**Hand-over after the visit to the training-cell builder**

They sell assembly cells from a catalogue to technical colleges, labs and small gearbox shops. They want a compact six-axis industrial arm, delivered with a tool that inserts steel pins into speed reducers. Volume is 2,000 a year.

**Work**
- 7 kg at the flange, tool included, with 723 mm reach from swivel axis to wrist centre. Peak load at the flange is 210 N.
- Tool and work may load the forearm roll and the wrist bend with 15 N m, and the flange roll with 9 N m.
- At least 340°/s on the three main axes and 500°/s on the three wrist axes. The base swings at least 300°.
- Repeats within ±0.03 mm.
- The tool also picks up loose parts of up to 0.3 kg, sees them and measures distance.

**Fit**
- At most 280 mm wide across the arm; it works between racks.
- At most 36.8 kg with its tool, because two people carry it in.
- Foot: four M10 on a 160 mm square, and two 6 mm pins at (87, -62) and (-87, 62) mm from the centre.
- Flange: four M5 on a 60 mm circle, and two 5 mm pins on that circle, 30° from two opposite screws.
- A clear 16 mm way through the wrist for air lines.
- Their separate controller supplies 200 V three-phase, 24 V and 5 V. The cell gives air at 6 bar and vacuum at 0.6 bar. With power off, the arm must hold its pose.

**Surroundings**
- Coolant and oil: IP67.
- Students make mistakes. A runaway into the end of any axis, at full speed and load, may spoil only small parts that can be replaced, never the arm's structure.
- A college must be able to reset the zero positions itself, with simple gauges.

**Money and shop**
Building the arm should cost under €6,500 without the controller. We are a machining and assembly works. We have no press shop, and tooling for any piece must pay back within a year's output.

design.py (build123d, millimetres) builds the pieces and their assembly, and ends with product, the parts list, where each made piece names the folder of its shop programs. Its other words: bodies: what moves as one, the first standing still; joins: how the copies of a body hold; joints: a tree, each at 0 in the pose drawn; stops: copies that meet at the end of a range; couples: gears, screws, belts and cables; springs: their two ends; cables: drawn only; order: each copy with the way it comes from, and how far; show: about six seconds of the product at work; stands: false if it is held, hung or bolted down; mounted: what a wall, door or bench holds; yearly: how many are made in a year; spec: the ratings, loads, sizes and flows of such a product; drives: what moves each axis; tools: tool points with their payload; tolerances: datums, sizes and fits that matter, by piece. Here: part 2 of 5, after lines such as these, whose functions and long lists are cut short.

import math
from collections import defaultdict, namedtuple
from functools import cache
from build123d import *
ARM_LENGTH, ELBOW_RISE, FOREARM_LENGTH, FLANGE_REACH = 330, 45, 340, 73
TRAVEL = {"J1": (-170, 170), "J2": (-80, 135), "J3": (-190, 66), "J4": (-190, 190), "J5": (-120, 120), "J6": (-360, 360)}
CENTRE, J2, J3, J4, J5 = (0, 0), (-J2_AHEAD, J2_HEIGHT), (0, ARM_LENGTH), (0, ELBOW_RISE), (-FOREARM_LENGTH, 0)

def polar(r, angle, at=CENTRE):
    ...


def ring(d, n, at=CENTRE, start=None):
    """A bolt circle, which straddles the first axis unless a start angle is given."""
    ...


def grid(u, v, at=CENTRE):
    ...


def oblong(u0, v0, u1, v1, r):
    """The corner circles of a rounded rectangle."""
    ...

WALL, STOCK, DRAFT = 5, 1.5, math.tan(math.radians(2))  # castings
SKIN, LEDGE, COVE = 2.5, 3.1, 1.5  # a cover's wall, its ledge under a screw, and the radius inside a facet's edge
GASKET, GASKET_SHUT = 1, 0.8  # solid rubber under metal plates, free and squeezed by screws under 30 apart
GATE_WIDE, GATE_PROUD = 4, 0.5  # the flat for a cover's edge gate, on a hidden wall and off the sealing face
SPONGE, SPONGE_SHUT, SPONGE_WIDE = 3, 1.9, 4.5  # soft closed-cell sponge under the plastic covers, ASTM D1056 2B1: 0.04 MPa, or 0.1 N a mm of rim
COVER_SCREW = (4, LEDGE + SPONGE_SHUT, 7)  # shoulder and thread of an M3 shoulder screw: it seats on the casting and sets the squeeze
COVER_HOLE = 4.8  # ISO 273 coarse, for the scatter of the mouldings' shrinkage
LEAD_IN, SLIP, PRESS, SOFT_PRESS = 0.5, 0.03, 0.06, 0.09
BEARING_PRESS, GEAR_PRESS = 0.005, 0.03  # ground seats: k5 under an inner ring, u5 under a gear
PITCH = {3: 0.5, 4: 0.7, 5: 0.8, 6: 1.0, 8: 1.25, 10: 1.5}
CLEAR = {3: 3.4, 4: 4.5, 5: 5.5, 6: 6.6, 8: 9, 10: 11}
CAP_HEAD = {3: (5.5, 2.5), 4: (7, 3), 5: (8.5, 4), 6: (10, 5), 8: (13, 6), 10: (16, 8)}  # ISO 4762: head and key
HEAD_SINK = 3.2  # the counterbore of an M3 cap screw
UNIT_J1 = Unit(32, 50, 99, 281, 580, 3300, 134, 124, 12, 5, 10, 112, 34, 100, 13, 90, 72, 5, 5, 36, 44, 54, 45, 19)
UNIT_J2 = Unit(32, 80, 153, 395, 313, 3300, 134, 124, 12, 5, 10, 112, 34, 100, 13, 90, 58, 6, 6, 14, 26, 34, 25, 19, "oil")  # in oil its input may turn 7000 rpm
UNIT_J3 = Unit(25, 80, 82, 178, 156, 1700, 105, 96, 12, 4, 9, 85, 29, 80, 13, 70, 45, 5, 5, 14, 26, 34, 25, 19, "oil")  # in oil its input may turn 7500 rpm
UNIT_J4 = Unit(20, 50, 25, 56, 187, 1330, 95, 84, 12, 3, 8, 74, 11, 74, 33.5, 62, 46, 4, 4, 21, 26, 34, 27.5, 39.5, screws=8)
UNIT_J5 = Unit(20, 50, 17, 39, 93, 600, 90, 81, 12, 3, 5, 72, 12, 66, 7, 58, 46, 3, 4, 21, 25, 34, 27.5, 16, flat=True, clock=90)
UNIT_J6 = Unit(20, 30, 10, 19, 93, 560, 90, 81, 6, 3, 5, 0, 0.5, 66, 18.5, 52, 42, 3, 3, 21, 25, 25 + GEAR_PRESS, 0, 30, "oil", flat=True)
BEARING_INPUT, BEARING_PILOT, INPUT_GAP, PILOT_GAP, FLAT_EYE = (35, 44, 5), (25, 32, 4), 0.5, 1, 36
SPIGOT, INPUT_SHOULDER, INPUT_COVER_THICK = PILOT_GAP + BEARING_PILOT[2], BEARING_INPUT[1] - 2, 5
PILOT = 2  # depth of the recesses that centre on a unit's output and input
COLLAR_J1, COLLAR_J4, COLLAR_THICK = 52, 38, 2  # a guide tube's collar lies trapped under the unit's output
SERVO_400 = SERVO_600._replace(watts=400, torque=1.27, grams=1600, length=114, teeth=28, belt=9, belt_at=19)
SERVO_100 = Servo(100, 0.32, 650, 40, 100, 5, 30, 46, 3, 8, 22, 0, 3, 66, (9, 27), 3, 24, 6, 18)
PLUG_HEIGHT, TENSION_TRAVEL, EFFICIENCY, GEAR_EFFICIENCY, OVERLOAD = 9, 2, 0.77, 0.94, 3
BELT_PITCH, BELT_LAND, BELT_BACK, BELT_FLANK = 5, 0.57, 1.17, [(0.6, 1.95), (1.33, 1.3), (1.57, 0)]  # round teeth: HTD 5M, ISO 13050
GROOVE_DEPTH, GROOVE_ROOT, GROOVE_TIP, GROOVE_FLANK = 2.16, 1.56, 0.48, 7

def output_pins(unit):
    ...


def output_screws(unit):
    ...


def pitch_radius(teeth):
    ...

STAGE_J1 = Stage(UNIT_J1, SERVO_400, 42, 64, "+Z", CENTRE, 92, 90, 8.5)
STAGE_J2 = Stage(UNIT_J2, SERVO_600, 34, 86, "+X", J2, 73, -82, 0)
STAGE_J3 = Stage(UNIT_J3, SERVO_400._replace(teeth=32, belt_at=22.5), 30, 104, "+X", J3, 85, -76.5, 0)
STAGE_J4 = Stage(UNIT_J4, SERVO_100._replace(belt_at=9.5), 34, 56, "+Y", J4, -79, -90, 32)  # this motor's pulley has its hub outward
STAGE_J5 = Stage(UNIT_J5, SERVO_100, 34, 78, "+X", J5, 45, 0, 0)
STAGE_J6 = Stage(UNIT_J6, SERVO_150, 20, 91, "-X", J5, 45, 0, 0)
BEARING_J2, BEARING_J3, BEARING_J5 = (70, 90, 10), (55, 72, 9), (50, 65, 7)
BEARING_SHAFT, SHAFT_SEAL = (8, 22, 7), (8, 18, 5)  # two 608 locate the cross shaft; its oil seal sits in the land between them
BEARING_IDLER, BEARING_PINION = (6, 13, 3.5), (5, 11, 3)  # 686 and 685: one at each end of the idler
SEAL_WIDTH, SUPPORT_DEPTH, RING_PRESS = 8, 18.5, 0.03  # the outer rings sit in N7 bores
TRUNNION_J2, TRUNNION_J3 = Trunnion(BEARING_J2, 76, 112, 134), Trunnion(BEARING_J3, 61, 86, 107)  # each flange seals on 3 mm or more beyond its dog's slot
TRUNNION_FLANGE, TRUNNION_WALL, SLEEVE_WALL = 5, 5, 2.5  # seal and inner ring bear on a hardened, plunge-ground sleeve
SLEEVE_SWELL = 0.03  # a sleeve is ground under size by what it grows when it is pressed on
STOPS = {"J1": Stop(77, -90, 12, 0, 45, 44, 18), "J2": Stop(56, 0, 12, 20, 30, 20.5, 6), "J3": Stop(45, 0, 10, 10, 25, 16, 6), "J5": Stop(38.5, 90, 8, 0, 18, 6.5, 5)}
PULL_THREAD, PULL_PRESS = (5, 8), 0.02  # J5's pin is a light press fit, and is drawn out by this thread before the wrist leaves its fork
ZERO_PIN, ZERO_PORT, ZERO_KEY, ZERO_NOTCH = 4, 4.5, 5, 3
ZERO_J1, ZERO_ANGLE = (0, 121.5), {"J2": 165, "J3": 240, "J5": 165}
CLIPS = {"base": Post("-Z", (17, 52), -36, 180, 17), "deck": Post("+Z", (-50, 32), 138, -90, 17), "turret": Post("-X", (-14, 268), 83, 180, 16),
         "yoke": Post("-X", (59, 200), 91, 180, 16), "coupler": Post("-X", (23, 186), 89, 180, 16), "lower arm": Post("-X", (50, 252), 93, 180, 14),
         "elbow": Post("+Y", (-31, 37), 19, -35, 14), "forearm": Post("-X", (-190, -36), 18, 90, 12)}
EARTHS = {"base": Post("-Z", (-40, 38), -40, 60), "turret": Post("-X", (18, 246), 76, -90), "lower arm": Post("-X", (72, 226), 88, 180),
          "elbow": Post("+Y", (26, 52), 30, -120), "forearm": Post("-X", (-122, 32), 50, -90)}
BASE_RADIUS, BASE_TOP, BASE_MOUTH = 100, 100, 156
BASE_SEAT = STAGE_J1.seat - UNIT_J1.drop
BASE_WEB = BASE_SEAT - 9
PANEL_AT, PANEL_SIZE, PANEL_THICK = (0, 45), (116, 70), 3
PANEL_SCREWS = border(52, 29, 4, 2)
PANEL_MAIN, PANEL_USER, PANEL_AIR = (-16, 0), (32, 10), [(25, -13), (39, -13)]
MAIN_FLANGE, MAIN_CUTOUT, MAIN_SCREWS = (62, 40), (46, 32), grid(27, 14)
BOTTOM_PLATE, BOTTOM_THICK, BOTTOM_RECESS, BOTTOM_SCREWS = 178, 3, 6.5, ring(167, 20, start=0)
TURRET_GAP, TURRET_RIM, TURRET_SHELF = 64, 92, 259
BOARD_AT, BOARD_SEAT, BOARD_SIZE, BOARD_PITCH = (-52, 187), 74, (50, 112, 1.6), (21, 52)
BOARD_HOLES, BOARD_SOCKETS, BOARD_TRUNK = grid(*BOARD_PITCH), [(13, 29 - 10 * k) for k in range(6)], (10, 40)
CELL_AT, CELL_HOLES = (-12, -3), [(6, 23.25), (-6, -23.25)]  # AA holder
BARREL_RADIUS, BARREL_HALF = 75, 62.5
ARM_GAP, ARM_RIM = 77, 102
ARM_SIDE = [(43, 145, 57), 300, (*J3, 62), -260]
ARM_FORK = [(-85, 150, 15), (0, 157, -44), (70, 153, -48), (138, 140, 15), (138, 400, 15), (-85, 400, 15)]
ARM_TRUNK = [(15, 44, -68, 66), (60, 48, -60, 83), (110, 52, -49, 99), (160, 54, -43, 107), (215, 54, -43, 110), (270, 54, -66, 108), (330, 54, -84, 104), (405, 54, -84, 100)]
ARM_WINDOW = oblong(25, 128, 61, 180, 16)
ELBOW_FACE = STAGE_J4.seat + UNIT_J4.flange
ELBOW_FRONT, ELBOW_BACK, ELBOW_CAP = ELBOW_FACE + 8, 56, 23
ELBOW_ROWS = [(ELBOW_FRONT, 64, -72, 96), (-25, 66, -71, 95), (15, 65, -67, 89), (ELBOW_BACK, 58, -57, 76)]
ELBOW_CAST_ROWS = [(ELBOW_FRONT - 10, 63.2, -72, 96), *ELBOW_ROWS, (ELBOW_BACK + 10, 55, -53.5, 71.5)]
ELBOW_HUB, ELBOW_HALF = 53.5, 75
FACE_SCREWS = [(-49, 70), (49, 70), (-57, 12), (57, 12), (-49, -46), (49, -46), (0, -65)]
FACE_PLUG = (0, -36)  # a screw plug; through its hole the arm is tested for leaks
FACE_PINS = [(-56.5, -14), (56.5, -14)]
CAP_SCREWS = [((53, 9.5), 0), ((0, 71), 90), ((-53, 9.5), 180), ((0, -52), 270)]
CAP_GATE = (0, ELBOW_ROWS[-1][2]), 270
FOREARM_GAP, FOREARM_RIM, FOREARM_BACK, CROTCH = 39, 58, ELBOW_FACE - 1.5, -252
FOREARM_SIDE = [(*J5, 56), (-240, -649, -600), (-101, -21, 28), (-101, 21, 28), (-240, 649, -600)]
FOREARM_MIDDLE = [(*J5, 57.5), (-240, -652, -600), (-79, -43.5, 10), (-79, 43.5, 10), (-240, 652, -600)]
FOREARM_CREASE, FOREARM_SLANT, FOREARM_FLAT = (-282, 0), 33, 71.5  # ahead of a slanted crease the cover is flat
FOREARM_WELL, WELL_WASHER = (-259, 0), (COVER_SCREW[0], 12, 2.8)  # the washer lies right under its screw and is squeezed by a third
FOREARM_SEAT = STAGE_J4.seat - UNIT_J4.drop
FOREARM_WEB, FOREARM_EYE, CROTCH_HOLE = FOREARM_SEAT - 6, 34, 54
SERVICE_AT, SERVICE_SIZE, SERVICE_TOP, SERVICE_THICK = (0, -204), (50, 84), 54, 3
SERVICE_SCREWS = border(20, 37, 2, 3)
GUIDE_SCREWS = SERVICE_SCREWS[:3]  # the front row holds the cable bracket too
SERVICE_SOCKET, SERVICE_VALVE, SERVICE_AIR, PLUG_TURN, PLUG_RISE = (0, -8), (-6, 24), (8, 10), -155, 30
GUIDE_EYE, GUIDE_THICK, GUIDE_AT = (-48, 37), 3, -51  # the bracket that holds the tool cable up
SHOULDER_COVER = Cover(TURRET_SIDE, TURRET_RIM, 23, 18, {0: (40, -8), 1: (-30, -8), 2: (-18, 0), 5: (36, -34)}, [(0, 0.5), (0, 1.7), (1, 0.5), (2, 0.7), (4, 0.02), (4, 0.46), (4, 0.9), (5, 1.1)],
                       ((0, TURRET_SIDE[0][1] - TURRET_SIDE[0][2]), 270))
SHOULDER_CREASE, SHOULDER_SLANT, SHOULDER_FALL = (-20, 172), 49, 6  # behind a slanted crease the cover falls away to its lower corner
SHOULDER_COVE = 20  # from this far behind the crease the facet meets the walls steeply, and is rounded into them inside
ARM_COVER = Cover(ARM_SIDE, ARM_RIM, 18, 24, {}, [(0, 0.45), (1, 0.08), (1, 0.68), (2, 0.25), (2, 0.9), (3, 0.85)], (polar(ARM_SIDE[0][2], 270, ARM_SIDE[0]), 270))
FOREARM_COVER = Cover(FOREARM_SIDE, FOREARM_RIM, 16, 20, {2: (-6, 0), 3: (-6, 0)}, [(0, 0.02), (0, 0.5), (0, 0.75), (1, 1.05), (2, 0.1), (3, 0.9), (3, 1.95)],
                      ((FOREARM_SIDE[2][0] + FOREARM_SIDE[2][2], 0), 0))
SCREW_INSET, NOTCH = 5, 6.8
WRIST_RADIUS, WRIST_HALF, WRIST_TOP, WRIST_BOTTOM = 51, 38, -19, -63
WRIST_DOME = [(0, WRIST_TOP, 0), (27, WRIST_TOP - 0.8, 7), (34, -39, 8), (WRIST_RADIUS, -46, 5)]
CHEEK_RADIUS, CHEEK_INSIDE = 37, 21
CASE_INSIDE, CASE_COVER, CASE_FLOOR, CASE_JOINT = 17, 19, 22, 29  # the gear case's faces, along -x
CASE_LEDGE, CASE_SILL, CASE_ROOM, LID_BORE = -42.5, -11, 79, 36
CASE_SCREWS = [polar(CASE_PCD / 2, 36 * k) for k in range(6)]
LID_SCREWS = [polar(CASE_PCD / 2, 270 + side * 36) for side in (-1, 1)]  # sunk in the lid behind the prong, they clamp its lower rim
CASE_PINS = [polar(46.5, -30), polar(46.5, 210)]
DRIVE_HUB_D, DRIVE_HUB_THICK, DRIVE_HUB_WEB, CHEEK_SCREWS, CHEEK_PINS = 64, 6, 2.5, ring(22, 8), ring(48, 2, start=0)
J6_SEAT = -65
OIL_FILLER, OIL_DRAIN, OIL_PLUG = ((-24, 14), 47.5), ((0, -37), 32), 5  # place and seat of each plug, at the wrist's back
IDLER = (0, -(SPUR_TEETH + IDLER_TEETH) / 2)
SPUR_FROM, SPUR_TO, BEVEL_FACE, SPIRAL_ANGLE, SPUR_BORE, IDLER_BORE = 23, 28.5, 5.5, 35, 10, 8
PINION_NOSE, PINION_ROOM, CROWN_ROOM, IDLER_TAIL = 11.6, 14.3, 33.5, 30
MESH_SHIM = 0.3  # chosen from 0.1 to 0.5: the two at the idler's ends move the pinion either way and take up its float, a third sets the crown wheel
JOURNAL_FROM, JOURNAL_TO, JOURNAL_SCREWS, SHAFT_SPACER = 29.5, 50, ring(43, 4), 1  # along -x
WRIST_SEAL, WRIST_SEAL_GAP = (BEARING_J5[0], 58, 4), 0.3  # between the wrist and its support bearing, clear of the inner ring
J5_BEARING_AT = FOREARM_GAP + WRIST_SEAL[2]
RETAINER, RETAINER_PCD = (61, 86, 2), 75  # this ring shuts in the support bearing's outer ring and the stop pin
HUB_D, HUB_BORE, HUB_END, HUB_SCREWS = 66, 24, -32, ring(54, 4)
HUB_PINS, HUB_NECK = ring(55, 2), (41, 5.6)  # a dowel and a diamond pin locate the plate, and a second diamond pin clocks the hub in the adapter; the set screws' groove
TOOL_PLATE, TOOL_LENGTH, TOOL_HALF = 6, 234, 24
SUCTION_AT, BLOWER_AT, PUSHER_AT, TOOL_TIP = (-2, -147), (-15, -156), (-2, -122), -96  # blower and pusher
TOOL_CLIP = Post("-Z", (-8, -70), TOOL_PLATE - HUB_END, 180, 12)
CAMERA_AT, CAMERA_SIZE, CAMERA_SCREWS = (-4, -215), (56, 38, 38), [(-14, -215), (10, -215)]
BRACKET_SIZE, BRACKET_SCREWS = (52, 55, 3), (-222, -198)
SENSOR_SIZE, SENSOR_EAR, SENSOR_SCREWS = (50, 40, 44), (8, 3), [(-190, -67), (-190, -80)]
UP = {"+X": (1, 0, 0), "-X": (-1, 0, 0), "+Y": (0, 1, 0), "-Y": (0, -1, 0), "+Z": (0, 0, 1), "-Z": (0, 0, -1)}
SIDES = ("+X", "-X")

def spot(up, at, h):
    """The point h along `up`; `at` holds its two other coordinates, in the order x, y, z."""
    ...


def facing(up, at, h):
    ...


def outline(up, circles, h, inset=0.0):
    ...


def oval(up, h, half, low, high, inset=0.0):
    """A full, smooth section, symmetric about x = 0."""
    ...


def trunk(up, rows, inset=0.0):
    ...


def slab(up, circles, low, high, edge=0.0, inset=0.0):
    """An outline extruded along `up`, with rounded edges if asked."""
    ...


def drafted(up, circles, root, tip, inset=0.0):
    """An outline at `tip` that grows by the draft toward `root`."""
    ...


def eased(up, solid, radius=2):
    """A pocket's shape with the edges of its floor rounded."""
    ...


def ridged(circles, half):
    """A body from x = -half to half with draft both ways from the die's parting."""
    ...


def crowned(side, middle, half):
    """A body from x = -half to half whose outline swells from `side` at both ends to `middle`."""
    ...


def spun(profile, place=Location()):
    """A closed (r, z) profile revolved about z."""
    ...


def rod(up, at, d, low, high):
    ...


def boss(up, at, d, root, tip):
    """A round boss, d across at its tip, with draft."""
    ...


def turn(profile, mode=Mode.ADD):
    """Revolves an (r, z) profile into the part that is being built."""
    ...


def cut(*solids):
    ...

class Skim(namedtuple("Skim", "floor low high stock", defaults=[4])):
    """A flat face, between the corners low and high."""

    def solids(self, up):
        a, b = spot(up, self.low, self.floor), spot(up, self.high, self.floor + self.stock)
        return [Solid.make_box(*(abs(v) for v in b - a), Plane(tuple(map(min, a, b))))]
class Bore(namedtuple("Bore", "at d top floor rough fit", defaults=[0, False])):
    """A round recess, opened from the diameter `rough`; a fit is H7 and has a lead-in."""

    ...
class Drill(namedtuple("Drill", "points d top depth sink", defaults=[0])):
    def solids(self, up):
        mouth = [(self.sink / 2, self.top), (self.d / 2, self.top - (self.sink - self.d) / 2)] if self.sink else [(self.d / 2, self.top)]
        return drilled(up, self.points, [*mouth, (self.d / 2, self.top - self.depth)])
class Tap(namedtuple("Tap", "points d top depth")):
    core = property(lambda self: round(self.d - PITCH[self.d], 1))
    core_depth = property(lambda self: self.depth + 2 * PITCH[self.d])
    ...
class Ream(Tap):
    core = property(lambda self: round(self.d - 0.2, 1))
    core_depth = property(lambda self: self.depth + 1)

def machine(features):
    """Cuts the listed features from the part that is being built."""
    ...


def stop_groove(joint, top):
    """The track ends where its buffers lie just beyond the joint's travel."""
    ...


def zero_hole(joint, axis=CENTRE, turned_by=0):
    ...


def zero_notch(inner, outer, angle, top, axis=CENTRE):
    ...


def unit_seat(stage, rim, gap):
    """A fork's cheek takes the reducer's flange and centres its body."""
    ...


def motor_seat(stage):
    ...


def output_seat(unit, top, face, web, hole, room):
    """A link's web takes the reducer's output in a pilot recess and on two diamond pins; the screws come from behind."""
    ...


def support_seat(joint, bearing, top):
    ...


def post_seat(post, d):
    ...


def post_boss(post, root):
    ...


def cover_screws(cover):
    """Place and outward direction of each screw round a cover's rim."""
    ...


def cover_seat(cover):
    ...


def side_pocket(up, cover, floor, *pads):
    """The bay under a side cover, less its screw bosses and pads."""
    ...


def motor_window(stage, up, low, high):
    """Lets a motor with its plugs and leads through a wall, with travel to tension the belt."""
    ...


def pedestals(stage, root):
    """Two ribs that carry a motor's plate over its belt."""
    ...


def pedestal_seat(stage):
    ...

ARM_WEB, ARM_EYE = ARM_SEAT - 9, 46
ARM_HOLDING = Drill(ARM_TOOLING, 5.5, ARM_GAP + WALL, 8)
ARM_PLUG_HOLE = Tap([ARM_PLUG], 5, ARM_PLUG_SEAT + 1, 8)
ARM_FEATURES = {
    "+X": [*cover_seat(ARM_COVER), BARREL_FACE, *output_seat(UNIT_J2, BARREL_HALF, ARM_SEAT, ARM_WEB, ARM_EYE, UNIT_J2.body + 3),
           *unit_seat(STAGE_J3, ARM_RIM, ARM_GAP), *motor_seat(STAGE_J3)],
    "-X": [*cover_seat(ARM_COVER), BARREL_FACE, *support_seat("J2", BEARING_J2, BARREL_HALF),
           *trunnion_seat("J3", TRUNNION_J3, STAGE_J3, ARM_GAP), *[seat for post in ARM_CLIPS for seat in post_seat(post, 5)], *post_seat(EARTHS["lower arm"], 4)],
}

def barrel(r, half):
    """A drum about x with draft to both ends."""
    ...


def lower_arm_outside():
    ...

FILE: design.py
@cache
def lower_arm_cores():
    inside, cup, housing = BARREL_RADIUS - WALL, UNIT_J2.body / 2 + 1.5 + WALL, BEARING_J2[1] / 2 + 6
    end = BARREL_HALF - STOPS["J2"].depth - 4
    with BuildPart() as fork:
        add(slab("+X", ARM_FORK, -ARM_GAP, ARM_GAP, 8))
        add(rod("+X", J3, UNIT_J3.body - 2 * STOCK, 0, ARM_RIM - 6))
        add(rod("-X", J3, TRUNNION_J3.pilot - 2 * STOCK, 0, ARM_RIM - 6))
    with BuildPart() as room:
        add(spun([(0, -80), (housing - 9, -80), (housing - 9, -end), (inside - 3, -end), (inside, 3 - end),
                  (inside, ARM_WEB - STOCK - 3), (inside - 3, ARM_WEB - STOCK), (ARM_EYE / 2 - STOCK, ARM_WEB - STOCK), (ARM_EYE / 2 - STOCK, 56), (0, 56)],
                 facing("+X", CENTRE, 0) * Rot(0, 0, -90)))
        bay = trunk("+Z", ARM_TRUNK, WALL).fuse(slab("+X", ARM_SIDE, 0.5 - ARM_GAP, ARM_GAP - 0.5, 4, WALL - 1))
        bay = bay.cut(rod("-X", CENTRE, 2 * inside - 1, end - 1, 70))
        add(bay.cut(slab("+X", ARM_FORK, -90, 90, inset=-WALL)).cut(rod("+X", CENTRE, 2 * cup + 4, ARM_WEB - STOCK, 70)))
        add(motor_window(STAGE_J3, "+X", 60, ARM_RIM - 6))
        add(slab("-X", ARM_WINDOW, 60, ARM_RIM - 6))
    return [fork.part, room.part]


def make_lower_arm():
    with BuildPart() as arm:
        add(lower_arm_outside())
        cut(*lower_arm_cores())
        machine(ARM_FEATURES)
        machine({"-X": [ARM_HOLDING], "-Y": [ARM_PLUG_HOLE]})
    return arm.part


ELBOW_SEAT = STAGE_J3.seat - UNIT_J3.drop
ELBOW_WEB, ELBOW_EYE = ELBOW_SEAT - 7, 36
HUB_FACE = Skim(ELBOW_HALF, (-56, -56), (56, 56))
ELBOW_FEATURES = {
    "-Y": [Skim(-ELBOW_FRONT, (-66, -74), (66, 98)), Tap(FACE_SCREWS, 4, -ELBOW_FRONT, 10), Ream(FACE_PINS, 4, -ELBOW_FRONT, 7)],
    "+Y": [Skim(ELBOW_BACK, (-60, -59), (60, 78)), Tap([at for at, _ in CAP_SCREWS], 3, ELBOW_BACK, 10),
           *post_seat(CLIPS["elbow"], 5), *post_seat(EARTHS["elbow"], 4)],
    "+X": [HUB_FACE, *output_seat(UNIT_J3, ELBOW_HALF, ELBOW_SEAT, ELBOW_WEB, ELBOW_EYE, UNIT_J3.body + 3)],
    "-X": [HUB_FACE, *support_seat("J3", BEARING_J3, ELBOW_HALF)],
}


@cache
def elbow_housing_outside():
    with BuildPart() as elbow:
        add(trunk("+Y", ELBOW_CAST_ROWS))
        add(ridged(oblong(ELBOW_FRONT - STOCK, -90, ELBOW_BACK + STOCK, 110, 5), 70), mode=Mode.INTERSECT)
        add(barrel(ELBOW_HUB, ELBOW_HALF + STOCK))
        cut(eased("+X", boss("+X", CENTRE, UNIT_J3.body - 1, ELBOW_HALF + 3, ELBOW_SEAT + PILOT + STOCK)))
    return elbow.part


@cache
def elbow_housing_cores():
    front, back = ELBOW_ROWS[0][1:], ELBOW_ROWS[-1][1:]
    with BuildPart() as room:
        add(trunk("+Y", ELBOW_CAST_ROWS, WALL - 0.5))
        add(rod("+Y", CENTRE, 300, ELBOW_FRONT + 11, ELBOW_BACK - 8), mode=Mode.INTERSECT)
        add(trunk("+Y", [(ELBOW_FRONT - 20, *front), (ELBOW_FRONT + 14, *front)], 13))
        add(trunk("+Y", [(ELBOW_BACK - 12, *back), (ELBOW_BACK + 20, *back)], 10))
        for post, outward in ((CLIPS["elbow"], 150), (EARTHS["elbow"], 50)):  # each post stands on a rib from the wall
            cut(post_boss(post, post.top - 11), slab("+Y", [(*post.at, 3), (*polar(45, outward, post.at), 3)], post.top - 11, post.top - 2))
        cut(rod("+X", CENTRE, UNIT_J3.body + 13, ELBOW_WEB - STOCK, 80), rod("-X", CENTRE, 2 * ELBOW_HUB + 3, ELBOW_HALF - SUPPORT_DEPTH - 4, 80))
        add(rod("+X", CENTRE, ELBOW_EYE - 2 * STOCK, 0, 72))
        add(rod("-X", CENTRE, BEARING_J3[1] - 6, 0, 92))
    return [room.part]


def make_elbow_housing():
    with BuildPart() as elbow:
        add(elbow_housing_outside())
        cut(*elbow_housing_cores())
        machine(ELBOW_FEATURES)
    return elbow.part


FACE_SCREW_SEAT = ELBOW_FACE + 4.3
FACE_FEATURES = {
    "-Y": [Skim(-ELBOW_FACE, (-66, -74), (66, 98)),
           Bore(J4, UNIT_J4.cover, -ELBOW_FACE, -ELBOW_FRONT - 2, UNIT_J4.cover - 2 * STOCK, True),
           Tap(ring(UNIT_J4.pcd, UNIT_J4.n, J4), 3, -ELBOW_FACE, 11), Tap([FACE_PLUG], 6, -ELBOW_FACE, 8.5),
           Drill(FACE_SCREWS, CLEAR[4], -ELBOW_FACE, 11),
           *[Bore(at, 8, -ELBOW_FACE, -FACE_SCREW_SEAT) for at in FACE_SCREWS], zero_notch(48.5, 56, 90, -ELBOW_FACE, J4)],
    "+Y": [Skim(ELBOW_FRONT, (-66, -5), (66, 98)), Skim(ELBOW_FRONT, (-66, -74), (66, -40)),
           Skim(ELBOW_FRONT, (-66, -41), (-36, -4)), Skim(ELBOW_FRONT, (36, -41), (66, -4)),
           Ream(FACE_PINS, 4, ELBOW_FRONT, 4), *pedestal_seat(STAGE_J4)],
}


@cache
def elbow_face_outside():
    section = ELBOW_ROWS[0][1:]
    with BuildPart() as plate:
        add(Solid.make_loft([oval("+Y", ELBOW_FACE - STOCK, *section, -0.3), oval("+Y", ELBOW_FRONT + STOCK, *section, 0.1)]))
        cut(drafted("+Y", oblong(-40, -44, 40, -1, 8), ELBOW_FRONT + 3, ELBOW_FRONT - 2))
        add(pedestals(STAGE_J4, ELBOW_FRONT - 3))
        cut(boss("+Y", J4, UNIT_J4.cover - 2 * STOCK, ELBOW_FRONT + 3, ELBOW_FACE - 3))
    return plate.part


def make_elbow_face():
    with BuildPart() as plate:
        add(elbow_face_outside())
        machine(FACE_FEATURES)
    return plate.part


def on_service(points):
    return [(SERVICE_AT[0] + x, SERVICE_AT[1] + y) for x, y in points]


J5_BOSS = J5_BEARING_AT + BEARING_J5[2]
J5_STOP, (J5_ZERO,) = polar(STOPS["J5"].r, 0, J5), zero_hole("J5", J5)
WELL_THREAD = Tap([FOREARM_WELL], 3, FOREARM_RIM, 8)
FOREARM_FEATURES = {
    "+X": [*cover_seat(FOREARM_COVER), WELL_THREAD, *unit_seat(STAGE_J5, FOREARM_RIM, FOREARM_GAP), *motor_seat(STAGE_J5)],
    "-X": [*cover_seat(FOREARM_COVER), WELL_THREAD, *motor_seat(STAGE_J6),
           Bore(J5, 92, J5_BOSS + STOCK + 1, J5_BOSS, WRIST_SEAL[1] - 2 * STOCK),
           Bore(J5, BEARING_J5[1] - RING_PRESS, J5_BOSS, J5_BEARING_AT, WRIST_SEAL[1] - 2 * STOCK, True),
           Bore(J5, WRIST_SEAL[1], J5_BEARING_AT, FOREARM_GAP - 1, WRIST_SEAL[1] - 2 * STOCK, True), Tap(ring(RETAINER_PCD, 4, J5), 3, J5_BOSS, 7),
           Ream([J5_STOP], STOPS["J5"].d - PULL_PRESS, J5_BOSS, 12), Ream([J5_ZERO], ZERO_PIN, J5_BOSS, 12), Drill([J5_ZERO], ZERO_PORT, J5_BOSS, 4),
           *post_seat(CLIPS["forearm"], 5), *post_seat(EARTHS["forearm"], 4)],
    "+Y": [Skim(FOREARM_BACK, (-60, -55), (60, 55)), *output_seat(UNIT_J4, FOREARM_BACK, FOREARM_SEAT, FOREARM_WEB, FOREARM_EYE, UNIT_J4.od + 2),
           Bore(CENTRE, COLLAR_J4 + 0.5, FOREARM_SEAT, FOREARM_SEAT - COLLAR_THICK, FOREARM_EYE), zero_notch(44, 56, 90, FOREARM_BACK)],
    "+Z": [Skim(SERVICE_TOP, *on_service([(-28, -45), (28, 45)])), Tap(on_service(SERVICE_SCREWS), 3, SERVICE_TOP, 10)],
}


def wrist_swing(wall):
    """The room that the wrist's body takes out of the prongs at both ends of its swing."""
    bodies = [Pos(0, *J5) * Rot(angle * 1.01, 0, 0) * rod("-Y", CENTRE, 2 * (WRIST_RADIUS + 2 + wall), 35, 110) for angle in TRAVEL["J5"]]
    return [body.cut(*[boss(up, J5, 2 * (FOREARM_SIDE[0][2] - 1.5 - wall), 70, -1) for up in SIDES]) for body in bodies]


@cache
def forearm_outside():
    floor, pad = FOREARM_GAP + WALL - 0.5, STAGE_J5.seat + STOCK
    pads = {"+X": [boss("+X", J5, 106, floor - 1, pad), boss("+X", STAGE_J5.motor, SERVO_100.plate_d, floor - 1, pad)],
            "-X": [drafted("-X", [(*J5_STOP, 7), (*J5, RETAINER[1] / 2 + 0.5)], floor - 1, J5_BOSS + STOCK),
                   boss("-X", STAGE_J6.motor, SERVO_100.plate_d, floor - 1, pad), post_boss(EARTHS["forearm"], floor - 1)]}
    low, _, high, _ = grid(SERVICE_SIZE[0] / 2, SERVICE_SIZE[1] / 2, SERVICE_AT)
    with BuildPart() as forearm:
        add(crowned(FOREARM_SIDE, FOREARM_MIDDLE, FOREARM_RIM + STOCK))
        add(slab("+Z", oblong(low[0], low[1] - 1, high[0], high[1] + 1, 6), 48, 60) & ridged(oblong(low[1], 40, high[1], SERVICE_TOP + STOCK, 1.5), high[0] + 1))
        for up in SIDES:
            heel = drafted(up, oblong(FOREARM_WEB, -70, -50, 70, 5), floor - 1, FOREARM_RIM + 5)
            cut(side_pocket(up, FOREARM_COVER, floor, heel, boss(up, FOREARM_WELL, WELL_WASHER[1] - 1, floor - 1, FOREARM_RIM + 5), *pads[up], *wrist_swing(3.5)))
    return forearm.part


@cache
def forearm_cores():
    low, _, high, _ = grid(14, 31, SERVICE_AT)
    y, z = (post := CLIPS["forearm"]).at
    with BuildPart() as room:
        add(slab("+X", oblong(CROTCH + WALL, -46, FOREARM_WEB - STOCK, 46, 8), -FOREARM_GAP, FOREARM_GAP, 5))
        add(slab("+X", oblong(STAGE_J5.motor[0] - 23, -21.5, STAGE_J6.motor[0] + 50, 21.5, 5), -54, 54))
        add(slab("-X", oblong(y - 9.5, z - 8.5, y + 9.5, 0, 3), 30, 54))  # the clip and its driver come in here
        cut(post_boss(post, post.top - 12), slab("-X", [(y, z, 4), (y, z - 16, 4)], post.top - 12, post.top - 2))
        add(slab("+Z", oblong(*low, *high, 5), 30, SERVICE_TOP + 16))
        add(rod("+Y", CENTRE, CROTCH_HOLE, CROTCH - 5, CROTCH + 10))
        add(slab("+Z", oblong(-FOREARM_GAP, -415, FOREARM_GAP, CROTCH, 8), -72, 72))
        for swing in wrist_swing(0):
            add(swing & slab("+Z", oblong(-60, -415, 60, CROTCH - 9, 2), -72, 72))
        add([rod("+X", J5, UNIT_J5.body - 2 * STOCK, 30, 54), rod("-X", J5, WRIST_SEAL[1] - 2 * STOCK, 30, 56)])
        add(rod("+Y", CENTRE, FOREARM_EYE - 2 * STOCK, FOREARM_WEB - 5, FOREARM_BACK))
        add(rod("+Y", CENTRE, UNIT_J4.od - 1, FOREARM_SEAT + PILOT + STOCK, FOREARM_BACK + 22))
    return [room.part]


def make_forearm():
    with BuildPart() as forearm:
        add(forearm_outside())
        cut(*forearm_cores())
        machine(FOREARM_FEATURES)
    return forearm.part


J5_OUTPUT = STAGE_J5.seat - UNIT_J5.drop
CHEEK_SEAT = J5_OUTPUT - DRIVE_HUB_THICK
CHEEK_SCREW_SEAT = CHEEK_SEAT + DRIVE_HUB_WEB
J6_FACE, J6_BEARING_AT = J6_SEAT + UNIT_J6.flange, J6_SEAT + UNIT_J6.top + INPUT_GAP
CROWN_SEAT = J6_BEARING_AT + BEARING_INPUT[2]
PRONG_ROOM = Bore(CENTRE, 116, WRIST_RADIUS + 1, WRIST_HALF)
WRIST_FEATURES = {
    "-Z": [Skim(-WRIST_BOTTOM, (-53, -53), (53, 53)),
           Bore(CENTRE, UNIT_J6.od + 1, -WRIST_BOTTOM, -J6_FACE, 60),
           Bore(CENTRE, UNIT_J6.cover, -J6_FACE, -J6_BEARING_AT - 0.2, 40, True),
           Bore(CENTRE, BEARING_INPUT[1], -J6_BEARING_AT - 0.2, -CROWN_SEAT, 39, True), Bore(CENTRE, INPUT_SHOULDER, -CROWN_SEAT, CROWN_ROOM, 16),
           Bore(CENTRE, UNIT_J6.bore, CROWN_ROOM, -WRIST_TOP - 1, 16, True),
           Tap(ring(UNIT_J6.pcd, UNIT_J6.n), 3, -J6_FACE, 8)],
    "+Z": [Skim(CASE_SILL, (-CASE_COVER, -53), (CHEEK_INSIDE, 53), 63), Bore(CENTRE, 23, CASE_SILL, WRIST_TOP - 1.5)],
    "+X": [PRONG_ROOM, Bore(CENTRE, 2 * CHEEK_RADIUS + 2, WRIST_HALF, J5_OUTPUT + 2), Bore(CENTRE, DRIVE_HUB_D, J5_OUTPUT + 2, CHEEK_SEAT, 0, True),
           Tap(CHEEK_SCREWS, 4, CHEEK_SEAT, 7.5), Ream(CHEEK_PINS, UNIT_J5.pin, CHEEK_SEAT, 7)],
    "-X": [PRONG_ROOM._replace(rough=76), Skim(CASE_JOINT, (-53, CASE_LEDGE), (53, 53), 10),
           Bore(CENTRE, CASE_ROOM, CASE_JOINT, CASE_FLOOR), Bore(IDLER, 24, CASE_FLOOR, PINION_ROOM),
           Bore(IDLER, BEARING_PINION[1], PINION_ROOM, PINION_NOSE - MESH_SHIM, 0, True),
           Drill(CASE_SCREWS, CLEAR[3], CASE_JOINT, 11), Tap(LID_SCREWS, 3, CASE_JOINT, 7.5), Ream(CASE_PINS, 4, CASE_JOINT, 6)],
    "+Y": [hole for at, seat in (OIL_FILLER, OIL_DRAIN)
           for hole in (Bore(at, OIL_PLUG + 1, seat + 6, seat), Tap([at], OIL_PLUG, seat, 8), Drill([at], OIL_PLUG - PITCH[OIL_PLUG], seat, 13))],
}


@cache
def wrist_housing_outside():
    with BuildPart() as wrist:
        with BuildSketch(Plane.YZ) as dome:
            Polygon(*[p[:2] for p in WRIST_DOME], (WRIST_RADIUS, WRIST_BOTTOM - 5), (0, WRIST_BOTTOM - 5), align=None)
            for r, z, radius in WRIST_DOME[1:]:
                fillet(dome.vertices().sort_by_distance((r, z, 0))[0], radius)
        revolve(axis=Axis.Z)
        add(Rot(0, 0, 90) * ridged(oblong(-60, WRIST_BOTTOM - 1, 60, 0, 2), WRIST_RADIUS + 1), mode=Mode.INTERSECT)
        for up, r, inner, outer in (("-X", WRIST_RADIUS, CASE_INSIDE + 1, CASE_JOINT + 1), ("+X", CHEEK_RADIUS, CHEEK_INSIDE - 1, WRIST_HALF + 1)):
            swell = (r + 1) * DRAFT * 0.75
            lens = [(-r - 1, inner), (0, inner - swell), (r + 1, inner), (r + 1, outer), (0, outer + swell), (-r - 1, outer)]
            wedge = Solid.extrude(Face(Wire.make_polygon([spot(up, (y, -60), h) for y, h in lens])), (0, 0, 120))
            add(wedge & slab(up, [(0, 0, r), (0, -32, 28)], 5, 45))
        add(spun([(0, 9), (12, 9.5), (15, 12), (15, 20), (0, 20)], facing("-X", IDLER, 0)))
    return wrist.part


@cache
def wrist_housing_cores():
    return [spun([(0, -85), (31, -85), (31, -47.5), (19.5, -47.5), (19.5, -CROWN_ROOM - STOCK), (8.5, -CROWN_ROOM - STOCK), (8.5, -5), (0, -5)])]

def make_wrist_housing():
    with BuildPart() as wrist:
        add(wrist_housing_outside())
        cut(*wrist_housing_cores())
        machine(WRIST_FEATURES)
    return wrist.part


IDLER_END = IDLER_TAIL + BEARING_IDLER[2]
LID_FEATURES = {
    "+X": [Skim(-CASE_JOINT, (-53, -45), (53, 53)),
           Bore(CENTRE, LID_BORE, -CASE_JOINT, -WRIST_HALF - 1.5, LID_BORE - 2 * STOCK, True),
           Bore(IDLER, BEARING_IDLER[1], -CASE_JOINT, -IDLER_END - MESH_SHIM, 0, True),
           Tap(CASE_SCREWS + JOURNAL_SCREWS, 3, -CASE_JOINT, 11.5), Ream(CASE_PINS, 4, -CASE_JOINT, 5.5)],
    "-X": [Skim(WRIST_HALF, (-53, -45), (53, 53)), stop_groove("J5", WRIST_HALF),
           Drill(LID_SCREWS, CLEAR[3], WRIST_HALF, WRIST_HALF - CASE_JOINT + 0.5), *[Bore(at, 6, WRIST_HALF, WRIST_HALF - HEAD_SINK) for at in LID_SCREWS],
           Ream(zero_hole("J5", turned_by=STOPS["J5"].angle), ZERO_PIN, WRIST_HALF, 5)],
}


@cache
def gear_case_lid_outside():
    flat = CASE_LEDGE + 0.8 + 6
    corner = math.sqrt((WRIST_RADIUS - 5.9) ** 2 - flat ** 2)
    with BuildPart() as lid:
        add(drafted("-X", [(-corner, flat, 6), (corner, flat, 6), (0, 0, WRIST_RADIUS)], CASE_JOINT - 1, WRIST_HALF + 1, 0.3))
        cut(boss("-X", CENTRE, LID_BORE - 2 * STOCK, WRIST_HALF + 2, CASE_JOINT - 2))
    return lid.part


def make_gear_case_lid():
    with BuildPart() as lid:
        add(gear_case_lid_outside())
        machine(LID_FEATURES)
    return lid.part


# ================================================================ moulded covers
# Each is an outside, which the cavity forms, less a room, which the core forms.
def dome_levels(height, edge, wall):
    """Height, inset and part of the way for the sections of a rounded edge."""
    quarter = [polar(1, 90 * k / 7) for k in range(7)] + [polar(1, 86)]
    return [((height - wall) * s, wall + (edge - wall) * (1 - c) + 0.07 * (height - wall) * s, 1 - c) for c, s in quarter]


def dome(up, circles, base, height, edge, slides, wall=0.0):
    def slid(part):
        return [(c[0] + slides[k][0] * part, c[1] + slides[k][1] * part, c[2]) if k in slides else c for k, c in enumerate(circles)]
    return Solid.make_loft([outline(up, slid(part), base + h, inset) for h, inset, part in dome_levels(height, edge, wall)])


def notches(up, screws, base, wall=0.0):
    """Recesses for the screw heads, open toward the rim."""
    return [drafted(up, [(*at, NOTCH / 2 + wall), (*polar(8, angle, at), NOTCH / 2 + 1.5 + wall)], base + 30, base - 1 if wall else base + LEDGE)
            for at, angle in screws]


def facet(up, crease, slant, level, corners, radius=12):
    """Shaves a cover along a slanted crease. The corners are (height over `level`, distance from the crease); a hollow crease is rounded."""
    with BuildSketch(Plane(spot(up, crease, level), x_dir=UP[up], z_dir=spot(up, polar(1, slant), 0))) as section:
        Polygon(*corners, *[CENTRE] * bool(radius), align=None)
        if radius:
            fillet(section.vertices().sort_by_distance((0, 0, 0))[0], radius)
    extrude(section.sketch, amount=220, both=True, mode=Mode.SUBTRACT)


def coved(up, room, near):
    """A cover's room with a fillet between its curved walls and the facet that lies over the place `near`."""
    flat = room.faces().filter_by(GeomType.PLANE).sort_by_distance(spot(up, near, room.bounding_box().max.dot(Vector(UP[up]))))[0]
    return room.fillet(COVE, [edge for edge in flat.edges() if edge.geom_type != GeomType.LINE])


def gate_pad(up, base, at, angle):
    """Adds the gate's flat to the wall that looks toward `angle`."""
    with BuildSketch(Plane(spot(up, polar(GATE_PROUD, angle, at), base), x_dir=spot(up, polar(1, angle), 0), z_dir=UP[up])) as pad:
        Rectangle(2, GATE_WIDE, align=(Align.MAX, Align.CENTER))
    extrude(pad.sketch, amount=SKIN)


def cover_forms(cover, up):
    base, screws = cover.rim + SPONGE_SHUT, cover_screws(cover)
    forms = []
    for wall in (0, SKIN):
        with BuildPart() as form:
            add(dome(up, cover.side, base, cover.height, cover.edge, cover.slides, wall))
            if cover is FOREARM_COVER:
                facet(up, FOREARM_CREASE, FOREARM_SLANT, FOREARM_FLAT - wall, [(0, -160), (10, -160), (10, 32)])
                if wall:
                    add(coved(up, form.solid(), J5), mode=Mode.REPLACE)
                plain, well = form.part, boss(up, FOREARM_WELL, 17 + 1.6 * wall, base + 30, base - 1 if wall else base + LEDGE)
                cut(well)
            if cover is SHOULDER_COVER:
                fall = [polar(s, 90 + SHOULDER_FALL) for s in (-20, 140)]
                facet(up, SHOULDER_CREASE, SHOULDER_SLANT, base + cover.height - wall, [fall[0], (10, -20), (10, 140), fall[1]], 0)
                if wall:
                    start, middle = (polar(s * SHOULDER_COVE, SHOULDER_SLANT - 90, SHOULDER_CREASE) for s in (1, 3))
                    corner, crown = form.solid().split(Plane(spot(up, start, base), z_dir=spot(up, middle, 0) - spot(up, start, 0)), Keep.BOTH)
                    add(crown.fuse(coved(up, corner, middle)), mode=Mode.REPLACE)
            recesses = notches(up, screws, base, 0.8 * wall)
            cut(*recesses)
            if wall and cover is FOREARM_COVER:  # the well and the notches are rounded into the skin
                fillet([edge for edge in new_edges(plain, well, *recesses, combined=form.part) if edge.center().dot(Vector(UP[up])) > base + 1], COVE)
            if not wall:
                gate_pad(up, base, *cover.gate)
                cut(*[rod(up, at, COVER_HOLE, base - 1, base + LEDGE + 1) for at in cover_holes(cover)])
        forms.append(form.part)
    return forms


def cover_holes(cover):
    return [at for at, _ in cover_screws(cover)] + [FOREARM_WELL] * (cover is FOREARM_COVER)


def elbow_cap_forms():
    base, forms = ELBOW_BACK + SPONGE_SHUT, []
    for wall in (0, SKIN):
        with BuildPart() as form:
            add(Solid.make_loft([oval("+Y", base + h, *ELBOW_ROWS[-1][1:], inset + 0.2 * h) for h, inset, _ in dome_levels(ELBOW_CAP, 24, wall)]))
            cut(*notches("+Y", CAP_SCREWS, base, 0.8 * wall))
            if not wall:
                gate_pad("+Y", base, *CAP_GATE)
                cut(*[rod("+Y", at, COVER_HOLE, base - 1, base + LEDGE + 1) for at, _ in CAP_SCREWS])
        forms.append(form.part)
    return forms


def shell(outside, room):
    with BuildPart() as cover:
        add(outside)
        cut(room)
    return cover.part


def other_side(piece):
    with BuildPart() as cover:
        add(piece.mirror(Plane.YZ))
    return cover.part


@cache
def make_shoulder_belt_cover():
    return shell(*cover_forms(SHOULDER_COVER, "+X"))


def make_shoulder_cable_cover():
    return other_side(make_shoulder_belt_cover())


@cache
def make_arm_belt_cover():
    return shell(*cover_forms(ARM_COVER, "+X"))


def make_arm_cable_cover():
    return other_side(make_arm_belt_cover())


@cache
def make_forearm_j5_cover():
    return shell(*cover_forms(FOREARM_COVER, "+X"))


def make_forearm_j6_cover():
    return other_side(make_forearm_j5_cover())


def make_elbow_cap():
    return shell(*elbow_cap_forms())


# ================================================================ gaskets and sheet metal, each flat on z = 0
def gasket(outer, inner, screws):
    with BuildPart() as seal:
        with BuildSketch():
            add(Face(outer, [inner]))
            with Locations(*screws):
                Circle(5.5)
            add(Face(outer), mode=Mode.INTERSECT)
            with Locations(*screws):
                Circle(COVER_SCREW[0] / 2 - 0.1, mode=Mode.SUBTRACT)
        extrude(amount=SPONGE)
    return seal.part


def cover_gasket(cover):
    return gasket(outline("+Z", cover.side, 0), outline("+Z", cover.side, 0, SPONGE_WIDE), [at for at, _ in cover_screws(cover)])


def make_shoulder_gasket():
    return cover_gasket(SHOULDER_COVER)


def make_arm_gasket():
    return cover_gasket(ARM_COVER)


def make_forearm_gasket():
    return cover_gasket(FOREARM_COVER)


def make_elbow_gasket():
    return gasket(oval("+Z", 0, *ELBOW_ROWS[-1][1:]), oval("+Z", 0, *ELBOW_ROWS[-1][1:], SPONGE_WIDE), [at for at, _ in CAP_SCREWS])


def pierce(points, d):
    with Locations(*points):
        Circle(d / 2, mode=Mode.SUBTRACT)


def make_panel_gasket():
    with BuildPart() as seal:
        with BuildSketch():
            RectangleRounded(*PANEL_SIZE, 5)
            RectangleRounded(93, 47, 5, mode=Mode.SUBTRACT)
            pierce(PANEL_SCREWS, CLEAR[4])
        extrude(amount=GASKET)
    return seal.part


def make_service_gasket():
    with BuildPart() as seal:
        with BuildSketch():
            RectangleRounded(*SERVICE_SIZE, 5)
            RectangleRounded(29, 63, 5, mode=Mode.SUBTRACT)
            pierce(SERVICE_SCREWS, CLEAR[3])
        extrude(amount=GASKET)
    return seal.part


def make_connector_gasket():
    with BuildPart() as seal:
        with BuildSketch():
            RectangleRounded(*MAIN_FLANGE, 3)
            RectangleRounded(*MAIN_CUTOUT, 2, mode=Mode.SUBTRACT)
            pierce(MAIN_SCREWS, CLEAR[3])
        extrude(amount=GASKET)
    return seal.part


def make_bottom_gasket():
    with BuildPart() as seal:
        with BuildSketch():
            Circle(BOTTOM_PLATE / 2)
            pierce([CENTRE], BASE_MOUTH)
            pierce(BOTTOM_SCREWS, CLEAR[4])
        extrude(amount=GASKET)
    return seal.part


def shifted(points, by):
    return [(x + by[0], y + by[1]) for x, y in points]


def make_bottom_plate():
    with BuildPart() as plate:
        with BuildSketch():
            Circle(BOTTOM_PLATE / 2)
            pierce(BOTTOM_SCREWS, CLEAR[4])
        extrude(amount=BOTTOM_THICK)
    return plate.part


# Tapped holes of sheet pieces: places, diameter, pitch.
SOCKET_THREAD, UNION_THREAD = (12, 1), (8, 1)
PANEL_THREADS = [(shifted(MAIN_SCREWS, PANEL_MAIN), 3, PITCH[3]), ([PANEL_USER], *SOCKET_THREAD), (PANEL_AIR, *UNION_THREAD)]
SERVICE_THREADS = [([SERVICE_SOCKET], *SOCKET_THREAD), ([SERVICE_AIR, SERVICE_VALVE], *UNION_THREAD)]


def make_connector_panel():
    with BuildPart() as panel:
        with BuildSketch():
            RectangleRounded(*PANEL_SIZE, 5)
            with Locations(PANEL_MAIN):
                RectangleRounded(*MAIN_CUTOUT, 2, mode=Mode.SUBTRACT)
            pierce(PANEL_SCREWS, CLEAR[4])
            for points, d, _ in PANEL_THREADS:
                pierce(points, d)
        extrude(amount=PANEL_THICK)
    return panel.part


def make_service_plate():
    with BuildPart() as plate:
        with BuildSketch():
            RectangleRounded(*SERVICE_SIZE, 5)
            pierce(SERVICE_SCREWS, CLEAR[3])
            for points, d, _ in SERVICE_THREADS:
                pierce(points, d)
        extrude(amount=SERVICE_THICK)
    return plate.part


GUIDE_BEND, GUIDE_FOOT, GUIDE_HOLE = 3, -31, 11
GUIDE_OUTLINE = [(-25, GUIDE_BEND + GUIDE_THICK), (25, GUIDE_BEND + GUIDE_THICK), (25, 14), (-2, 14),
                 (GUIDE_EYE[0] + 9, GUIDE_EYE[1] + 9), (GUIDE_EYE[0] - 16, GUIDE_EYE[1] + 9), (GUIDE_EYE[0] - 3, 16), (-25, 14)]


def make_cable_bracket():
    heel = (GUIDE_AT + GUIDE_BEND, GUIDE_BEND + GUIDE_THICK)
    with BuildPart() as bracket:
        with BuildSketch():
            Polygon((-25, heel[0]), (25, heel[0]), (25, GUIDE_FOOT), (-25, GUIDE_FOOT), align=None)
            pierce(GUIDE_SCREWS, CLEAR[3])
        extrude(amount=GUIDE_THICK)
        with BuildSketch(Plane.YZ):
            with Locations(heel):
                Circle(heel[1])
                Circle(GUIDE_BEND, mode=Mode.SUBTRACT)
                Rectangle(heel[1] + 1, heel[1] + 1, align=Align.MAX, mode=Mode.INTERSECT)
        extrude(amount=25, both=True)
        with BuildSketch(Plane.XZ.offset(-GUIDE_AT)):
            Polygon(*GUIDE_OUTLINE, align=None)
            pierce([GUIDE_EYE], GUIDE_HOLE)
        extrude(amount=GUIDE_THICK)
    return bracket.part


def make_gear_case_cover():
    with BuildPart() as cover:
        with BuildSketch() as plan:
            Circle(WRIST_RADIUS)
            split(bisect_by=Plane.XZ.offset(-CASE_SILL - 0.4), keep=Keep.BOTTOM)
            fillet(plan.vertices().group_by(Axis.Y)[0], 1)
            pierce(CASE_SCREWS, CLEAR[3])
        extrude(amount=CASE_COVER - CASE_INSIDE)
    return cover.part


def make_bearing_retainer():
    bore, outside, thick = RETAINER
    with BuildPart() as retainer:
        with BuildSketch():
            Circle(outside / 2)
            pierce([CENTRE], bore)
            pierce(ring(RETAINER_PCD, 4), CLEAR[3])
            pierce(zero_hole("J5"), ZERO_PORT)
        extrude(amount=thick)
    return retainer.part


def motor_plate(servo):
    """Slides in its slots to tension the belt."""
    with BuildPart() as plate:
        with BuildSketch():
            Circle(servo.plate_d / 2)
            Rectangle(servo.frame + 2, servo.plate_d + 2, mode=Mode.INTERSECT)
            pierce([CENTRE], servo.pilot + 0.3)
            pierce(ring(servo.pcd, 4), servo.m)
            with Locations(*grid(*servo.slots)):
                SlotCenterToCenter(TENSION_TRAVEL * 1.5, CLEAR[servo.screw], mode=Mode.SUBTRACT)
        extrude(amount=servo.plate)
    return plate.part


def make_large_motor_plate():
    return motor_plate(SERVO_400)


def make_small_motor_plate():
    return motor_plate(SERVO_100)


TOOL_OUTLINE = [(3 - TOOL_HALF, 3 - TOOL_LENGTH, 3), (TOOL_HALF - 3, 3 - TOOL_LENGTH, 3), (TOOL_HALF + 200, -175, -200), (0, 0, 36), (-TOOL_HALF - 200, -175, -200)]
TOOL_THREADS = [([SUCTION_AT, BLOWER_AT], *UNION_THREAD), ([TOOL_CLIP.at], 5, PITCH[5])]
TOOL_EDGE_THREADS = Tap([(y, TOOL_PLATE / 2) for y in BRACKET_SCREWS], 3, TOOL_HALF, 8)


def make_tool_plate():
    with BuildPart() as plate:
        with BuildSketch():
            add(Face(outline("+Z", TOOL_OUTLINE, 0)))
            pierce([CENTRE], HUB_BORE)
            pierce(HUB_SCREWS, CLEAR[5])
            pierce(HUB_PINS, 4)
            pierce(CAMERA_SCREWS + [PUSHER_AT], CLEAR[4])
            for points, d, _ in TOOL_THREADS:
                pierce(points, d)
        extrude(amount=TOOL_PLATE)
        machine({"+X": [TOOL_EDGE_THREADS]})
    return plate.part


def make_sensor_bracket():
    length, height, thick = BRACKET_SIZE
    with BuildPart() as bracket:
        with BuildSketch():
            with Locations((length / 2 - TOOL_LENGTH, HUB_END + 2 - (height + 2) / 2)):
                RectangleRounded(length, height + 2, 1.5)
            pierce([(y, HUB_END - TOOL_PLATE / 2) for y in BRACKET_SCREWS], CLEAR[3])
            pierce(SENSOR_SCREWS, 3)
        extrude(amount=thick)
    return bracket.part


def make_battery_board():
    with BuildPart() as board:
        with BuildSketch():
            Rectangle(*BOARD_SIZE[:2])
            pierce(BOARD_HOLES, 3.2)
            pierce(shifted(CELL_HOLES, CELL_AT), 2.6)
        extrude(amount=BOARD_SIZE[2])
    return board.part


# ================================================================ turned pieces
class Turned(namedtuple("Turned", "start outside inside edge mouth", defaults=[(), LEAD_IN, 0])):
    """A stepped round piece along z from `start`. Steps are (diameter, z where it ends); edges that stand out are chamfered, a bore's by `mouth` if that is more."""

    def side(self, steps, way):
        points, z0, edge = [], self.start, max(self.edge, -way * self.mouth)
        radii = [-way * math.inf, *(d / 2 for d, _ in steps), -way * math.inf]
        for (_, z1), before, r, after in zip(steps, radii, radii[1:], radii[2:]):
            first, last = (min(edge, way * (r - other)) for other in (before, after))
            points += [(r - way * first, z0), (r, z0 + first)] if first > 0 else [(r, z0)]
            points += [(r, z1 - last), (r - way * last, z1)] if last > 0 else [(r, z1)]
            z0 = z1
        return [p for p, q in zip(points, [(-1, 0)] + points) if math.dist(p, q) > 1e-6]

    @property
    def profile(self):
        inner = self.side(self.inside, -1) or [(0, self.start), (0, self.outside[-1][1])]
        return self.side(self.outside, 1) + inner[::-1]


Teeth = namedtuple("Teeth", "module count backlash low high")


def tooth_gaps(teeth):
    """The gaps that a 20 degree hob leaves, with a tooth on +x."""
    m, r = teeth.module, teeth.module * teeth.count / 2
    base, root = r * math.cos(math.radians(20)), r - 1.25 * m

    def flank(radius, side, middle):
        roll = math.acos(min(base / radius, 1))
        half = (math.pi * m / 2 + teeth.backlash) / (2 * r) + math.tan(roll) - roll - math.tan(math.radians(20)) + math.radians(20)
        return *polar(radius, middle + side * math.degrees(half)), teeth.low

    gaps = []
    for k in range(teeth.count):
        a, b = ([flank(x, side, (k + 0.5) * 360 / teeth.count) for x in (root, r - 0.1 * m, r + 1.05 * m)] for side in (-1, 1))
        rim = Wire([Edge.make_three_point_arc(*a), Edge.make_three_point_arc(a[2], (*polar(r + 1.3 * m, (k + 0.5) * 360 / teeth.count), teeth.low), b[2]),
                    Edge.make_three_point_arc(*b[::-1]), Edge.make_line(b[0], a[0])])
        gaps.append(Solid.extrude(Face(rim), (0, 0, teeth.high - teeth.low)))
    return gaps


class BeltGrooves(namedtuple("BeltGrooves", "count low high")):
    """The round-bottomed grooves of an HTD 5M pulley, with a tooth on +x."""
    angles = property(lambda self: [(k + 0.5) * 360 / self.count for k in range(self.count)])
    rim = property(lambda self: pitch_radius(self.count) - BELT_LAND)

    def bends(self):
        """The arcs (centre, radius, start, sweep) of a groove on +x: tip, root and tip, with straight flanks between them."""
        root, reach = (self.rim - GROOVE_DEPTH + GROOVE_ROOT, 0), self.rim - GROOVE_TIP + 0.01
        along, across = polar(root[0], -GROOVE_FLANK, (0, GROOVE_ROOT + GROOVE_TIP))
        x, y = polar(math.sqrt(reach ** 2 - across ** 2) - along, GROOVE_FLANK, polar(GROOVE_ROOT + GROOVE_TIP, 90 + GROOVE_FLANK, root))
        crest, flank = math.degrees(math.atan2(y, x)), 90 - GROOVE_FLANK
        return [((x, -y), GROOVE_TIP, -crest, crest + flank), (root, GROOVE_ROOT, 180 + flank, -2 * flank), ((x, y), GROOVE_TIP, -flank, crest + flank)]

    def solids(self):
        a, b, c = ([(*polar(r, start + sweep * f, centre), self.low) for f in (0, 0.5, 1)] for centre, r, start, sweep in self.bends())
        groove = Wire([Edge.make_three_point_arc(*a), Edge.make_line(a[2], b[0]), Edge.make_three_point_arc(*b), Edge.make_line(b[2], c[0]),
                       Edge.make_three_point_arc(*c), Edge.make_three_point_arc(c[2], (self.rim + 1, 0, self.low), a[0])])
        return [Rot(0, 0, angle) * Solid.extrude(Face(groove), (0, 0, self.high - self.low)) for angle in self.angles]


def turned(blank, features=None, teeth=None):
    with BuildPart() as piece:
        turn(blank.profile)
        machine(features or {})
        if teeth:
            cut(*(tooth_gaps(teeth) if isinstance(teeth, Teeth) else teeth.solids()))
    return piece.part


def trunnion(joint, sizes, stage, gap, half):
    seat, holes = sizes.bearing[0] - 2 * SLEEVE_WALL, ((ring(sizes.pcd, 6) + STOPS[joint].ends(), CLEAR[5]), ([polar(STOPS[joint].r, -ZERO_ANGLE[joint])], ZERO_PORT))
    blank = Turned(half - SUPPORT_DEPTH - stage.seat, [(seat + PRESS, gap - stage.seat), (sizes.pilot - SLIP, 0), (sizes.flange, TRUNNION_FLANGE)],
                   [(seat - 2 * TRUNNION_WALL, TRUNNION_FLANGE)], 0.3, 1)
    return blank, {"+Z": [Drill(points, d, TRUNNION_FLANGE, TRUNNION_FLANGE + 1) for points, d in holes]}


def sleeve(sizes, gap, half):
    bore, length = sizes.bearing[0], gap - half + SUPPORT_DEPTH
    return (Turned(-length, [(bore - SLIP - SLEEVE_SWELL, 0)], [(bore - 2 * SLEEVE_WALL, 0)], 0.8),)


def driven_pulley(stage):
    unit, middle, half = stage.unit, stage.lift + stage.servo.belt_at, stage.servo.belt / 2 + 1
    m, top = input_screw(unit), middle + half
    hub = [(unit.hub + 5, middle - half)] if middle - half > unit.end - PILOT else []
    blank = Turned(unit.end - PILOT, [*hub, (round(2 * (pitch_radius(stage.teeth) - BELT_LAND), 2), top)],
                   [(unit.hub + SLIP, unit.end), (unit.bore + 1, top - 3), (unit.ipcd + CAP_HEAD[m][0] + 1.5, top)], 0.3)
    return (blank, {"+Z": [Drill(ring(unit.ipcd, 6), CLEAR[m], top - 3, top - 2 - unit.end)]},
            BeltGrooves(stage.teeth, middle - half, top))


def input_screw(unit):
    return 4 if unit.size > 20 else 3


FLANGE_THICK = FLANGE_REACH + J6_SEAT - UNIT_J6.drop
ADAPTER_SEAT, ADAPTER_PINS = -9, 4
SHAFT_END, SHAFT_FLAT = STAGE_J6.seat + SERVO_100.reach, 0.5
SHAFT_BEARINGS = JOURNAL_FROM, JOURNAL_TO + 0.5 - SHAFT_SPACER - BEARING_SHAFT[2]
FLANGE_SEAL, FLANGE_SINK = (20, 30, 5), FLANGE_THICK - 2.8  # the seal runs on the J6 guide tube
INPUT_LIP = UNIT_J5.top + INPUT_GAP + BEARING_INPUT[2]
ADAPTER_SETS = [22.5 + 45 * k for k in range(8)]
# Name: blank, then drilled features and teeth. The wrist's shafts lie along -x.
TURNED = {
    "Shoulder trunnion": trunnion("J2", TRUNNION_J2, STAGE_J2, TURRET_GAP, BARREL_HALF),
    "Elbow trunnion": trunnion("J3", TRUNNION_J3, STAGE_J3, ARM_GAP, ELBOW_HALF),
    "Shoulder sleeve": sleeve(TRUNNION_J2, TURRET_GAP, BARREL_HALF), "Elbow sleeve": sleeve(TRUNNION_J3, ARM_GAP, ELBOW_HALF),
    "Wrist trunnion": (Turned(JOURNAL_FROM, [(LID_BORE - SLIP, WRIST_HALF), (BEARING_J5[0] - SLIP, JOURNAL_TO)],
                              [(BEARING_SHAFT[1], JOURNAL_FROM + BEARING_SHAFT[2]), (SHAFT_SEAL[1], SHAFT_BEARINGS[1]), (BEARING_SHAFT[1], JOURNAL_TO)]),
                       {"+Z": [Drill(JOURNAL_SCREWS, CLEAR[3], JOURNAL_TO, JOURNAL_TO - WRIST_HALF + 1)]}),
    "J5 input cover": (Turned(UNIT_J5.flange, [(UNIT_J5.od, UNIT_J5.flange + INPUT_COVER_THICK), (BEARING_INPUT[1] + 12, INPUT_LIP + 1)],
                              [(UNIT_J5.cover, UNIT_J5.top + INPUT_GAP), (BEARING_INPUT[1], INPUT_LIP), (INPUT_SHOULDER - 1, INPUT_LIP + 1)], 0.3),
                       {"+Z": [Drill(ring(UNIT_J5.pcd, UNIT_J5.n), CLEAR[3], UNIT_J5.flange + INPUT_COVER_THICK, INPUT_COVER_THICK + 0.5)]}),
    "Drive hub": (Turned(CHEEK_SEAT, [(DRIVE_HUB_D - SLIP, J5_OUTPUT), (FLAT_EYE - SLIP, J5_OUTPUT + SPIGOT)]),
                  {"+Z": [Bore(CENTRE, BEARING_PILOT[1], J5_OUTPUT + SPIGOT, J5_OUTPUT + PILOT_GAP - 0.1, 0, True),
                          Bore(CENTRE, BEARING_PILOT[1] - 2, J5_OUTPUT + PILOT_GAP, CHEEK_SCREW_SEAT), Drill(CHEEK_SCREWS, CLEAR[4], CHEEK_SCREW_SEAT, DRIVE_HUB_WEB + 0.5),
                          Ream(output_pins(UNIT_J5) + CHEEK_PINS, UNIT_J5.pin, J5_OUTPUT, DRIVE_HUB_THICK + 0.5),
                          Drill(output_screws(UNIT_J5), CLEAR[3], J5_OUTPUT, DRIVE_HUB_THICK + 0.5)],
                   "-Z": [Bore(at, 6, -CHEEK_SEAT, -CHEEK_SEAT - HEAD_SINK) for at in output_screws(UNIT_J5)]}),
    "J1 pulley": driven_pulley(STAGE_J1), "J2 pulley": driven_pulley(STAGE_J2), "J3 pulley": driven_pulley(STAGE_J3),
    "J4 pulley": driven_pulley(STAGE_J4), "J5 pulley": driven_pulley(STAGE_J5),
    "Cross shaft": (Turned(SPUR_FROM, [(SPUR_BORE + GEAR_PRESS, SPUR_TO), (SPUR_BORE + 2, SHAFT_BEARINGS[0]), (BEARING_SHAFT[0] + BEARING_PRESS, SHAFT_END)], (), 0.3),
                    {"+X": [Skim(BEARING_SHAFT[0] / 2 - SHAFT_FLAT, (-4, JOURNAL_TO + 1), (4, SHAFT_END + 1), 1)]}),
    "Idler shaft": (Turned(PINION_NOSE, [(BEARING_PINION[0] + BEARING_PRESS, PINION_NOSE + BEARING_PINION[2]), (6.8, 15.5), (IDLER_BORE + GEAR_PRESS, SPUR_TO),
                                         (IDLER_BORE + 2, IDLER_TAIL - 0.5), (8, IDLER_TAIL), (BEARING_IDLER[0] + BEARING_PRESS, IDLER_END)], (), 0.3),),
    "J1 guide tube": (Turned(BASE_WEB, [(UNIT_J1.bore + SOFT_PRESS, BASE_SEAT - COLLAR_THICK), (COLLAR_J1, BASE_SEAT), (34, 130)], [(30, 130)]),),
    "J4 guide tube": (Turned(FOREARM_WEB, [(FOREARM_EYE + SOFT_PRESS, FOREARM_SEAT - COLLAR_THICK), (COLLAR_J4, FOREARM_SEAT), (20, -31)], [(17, -31)], 0.4),),
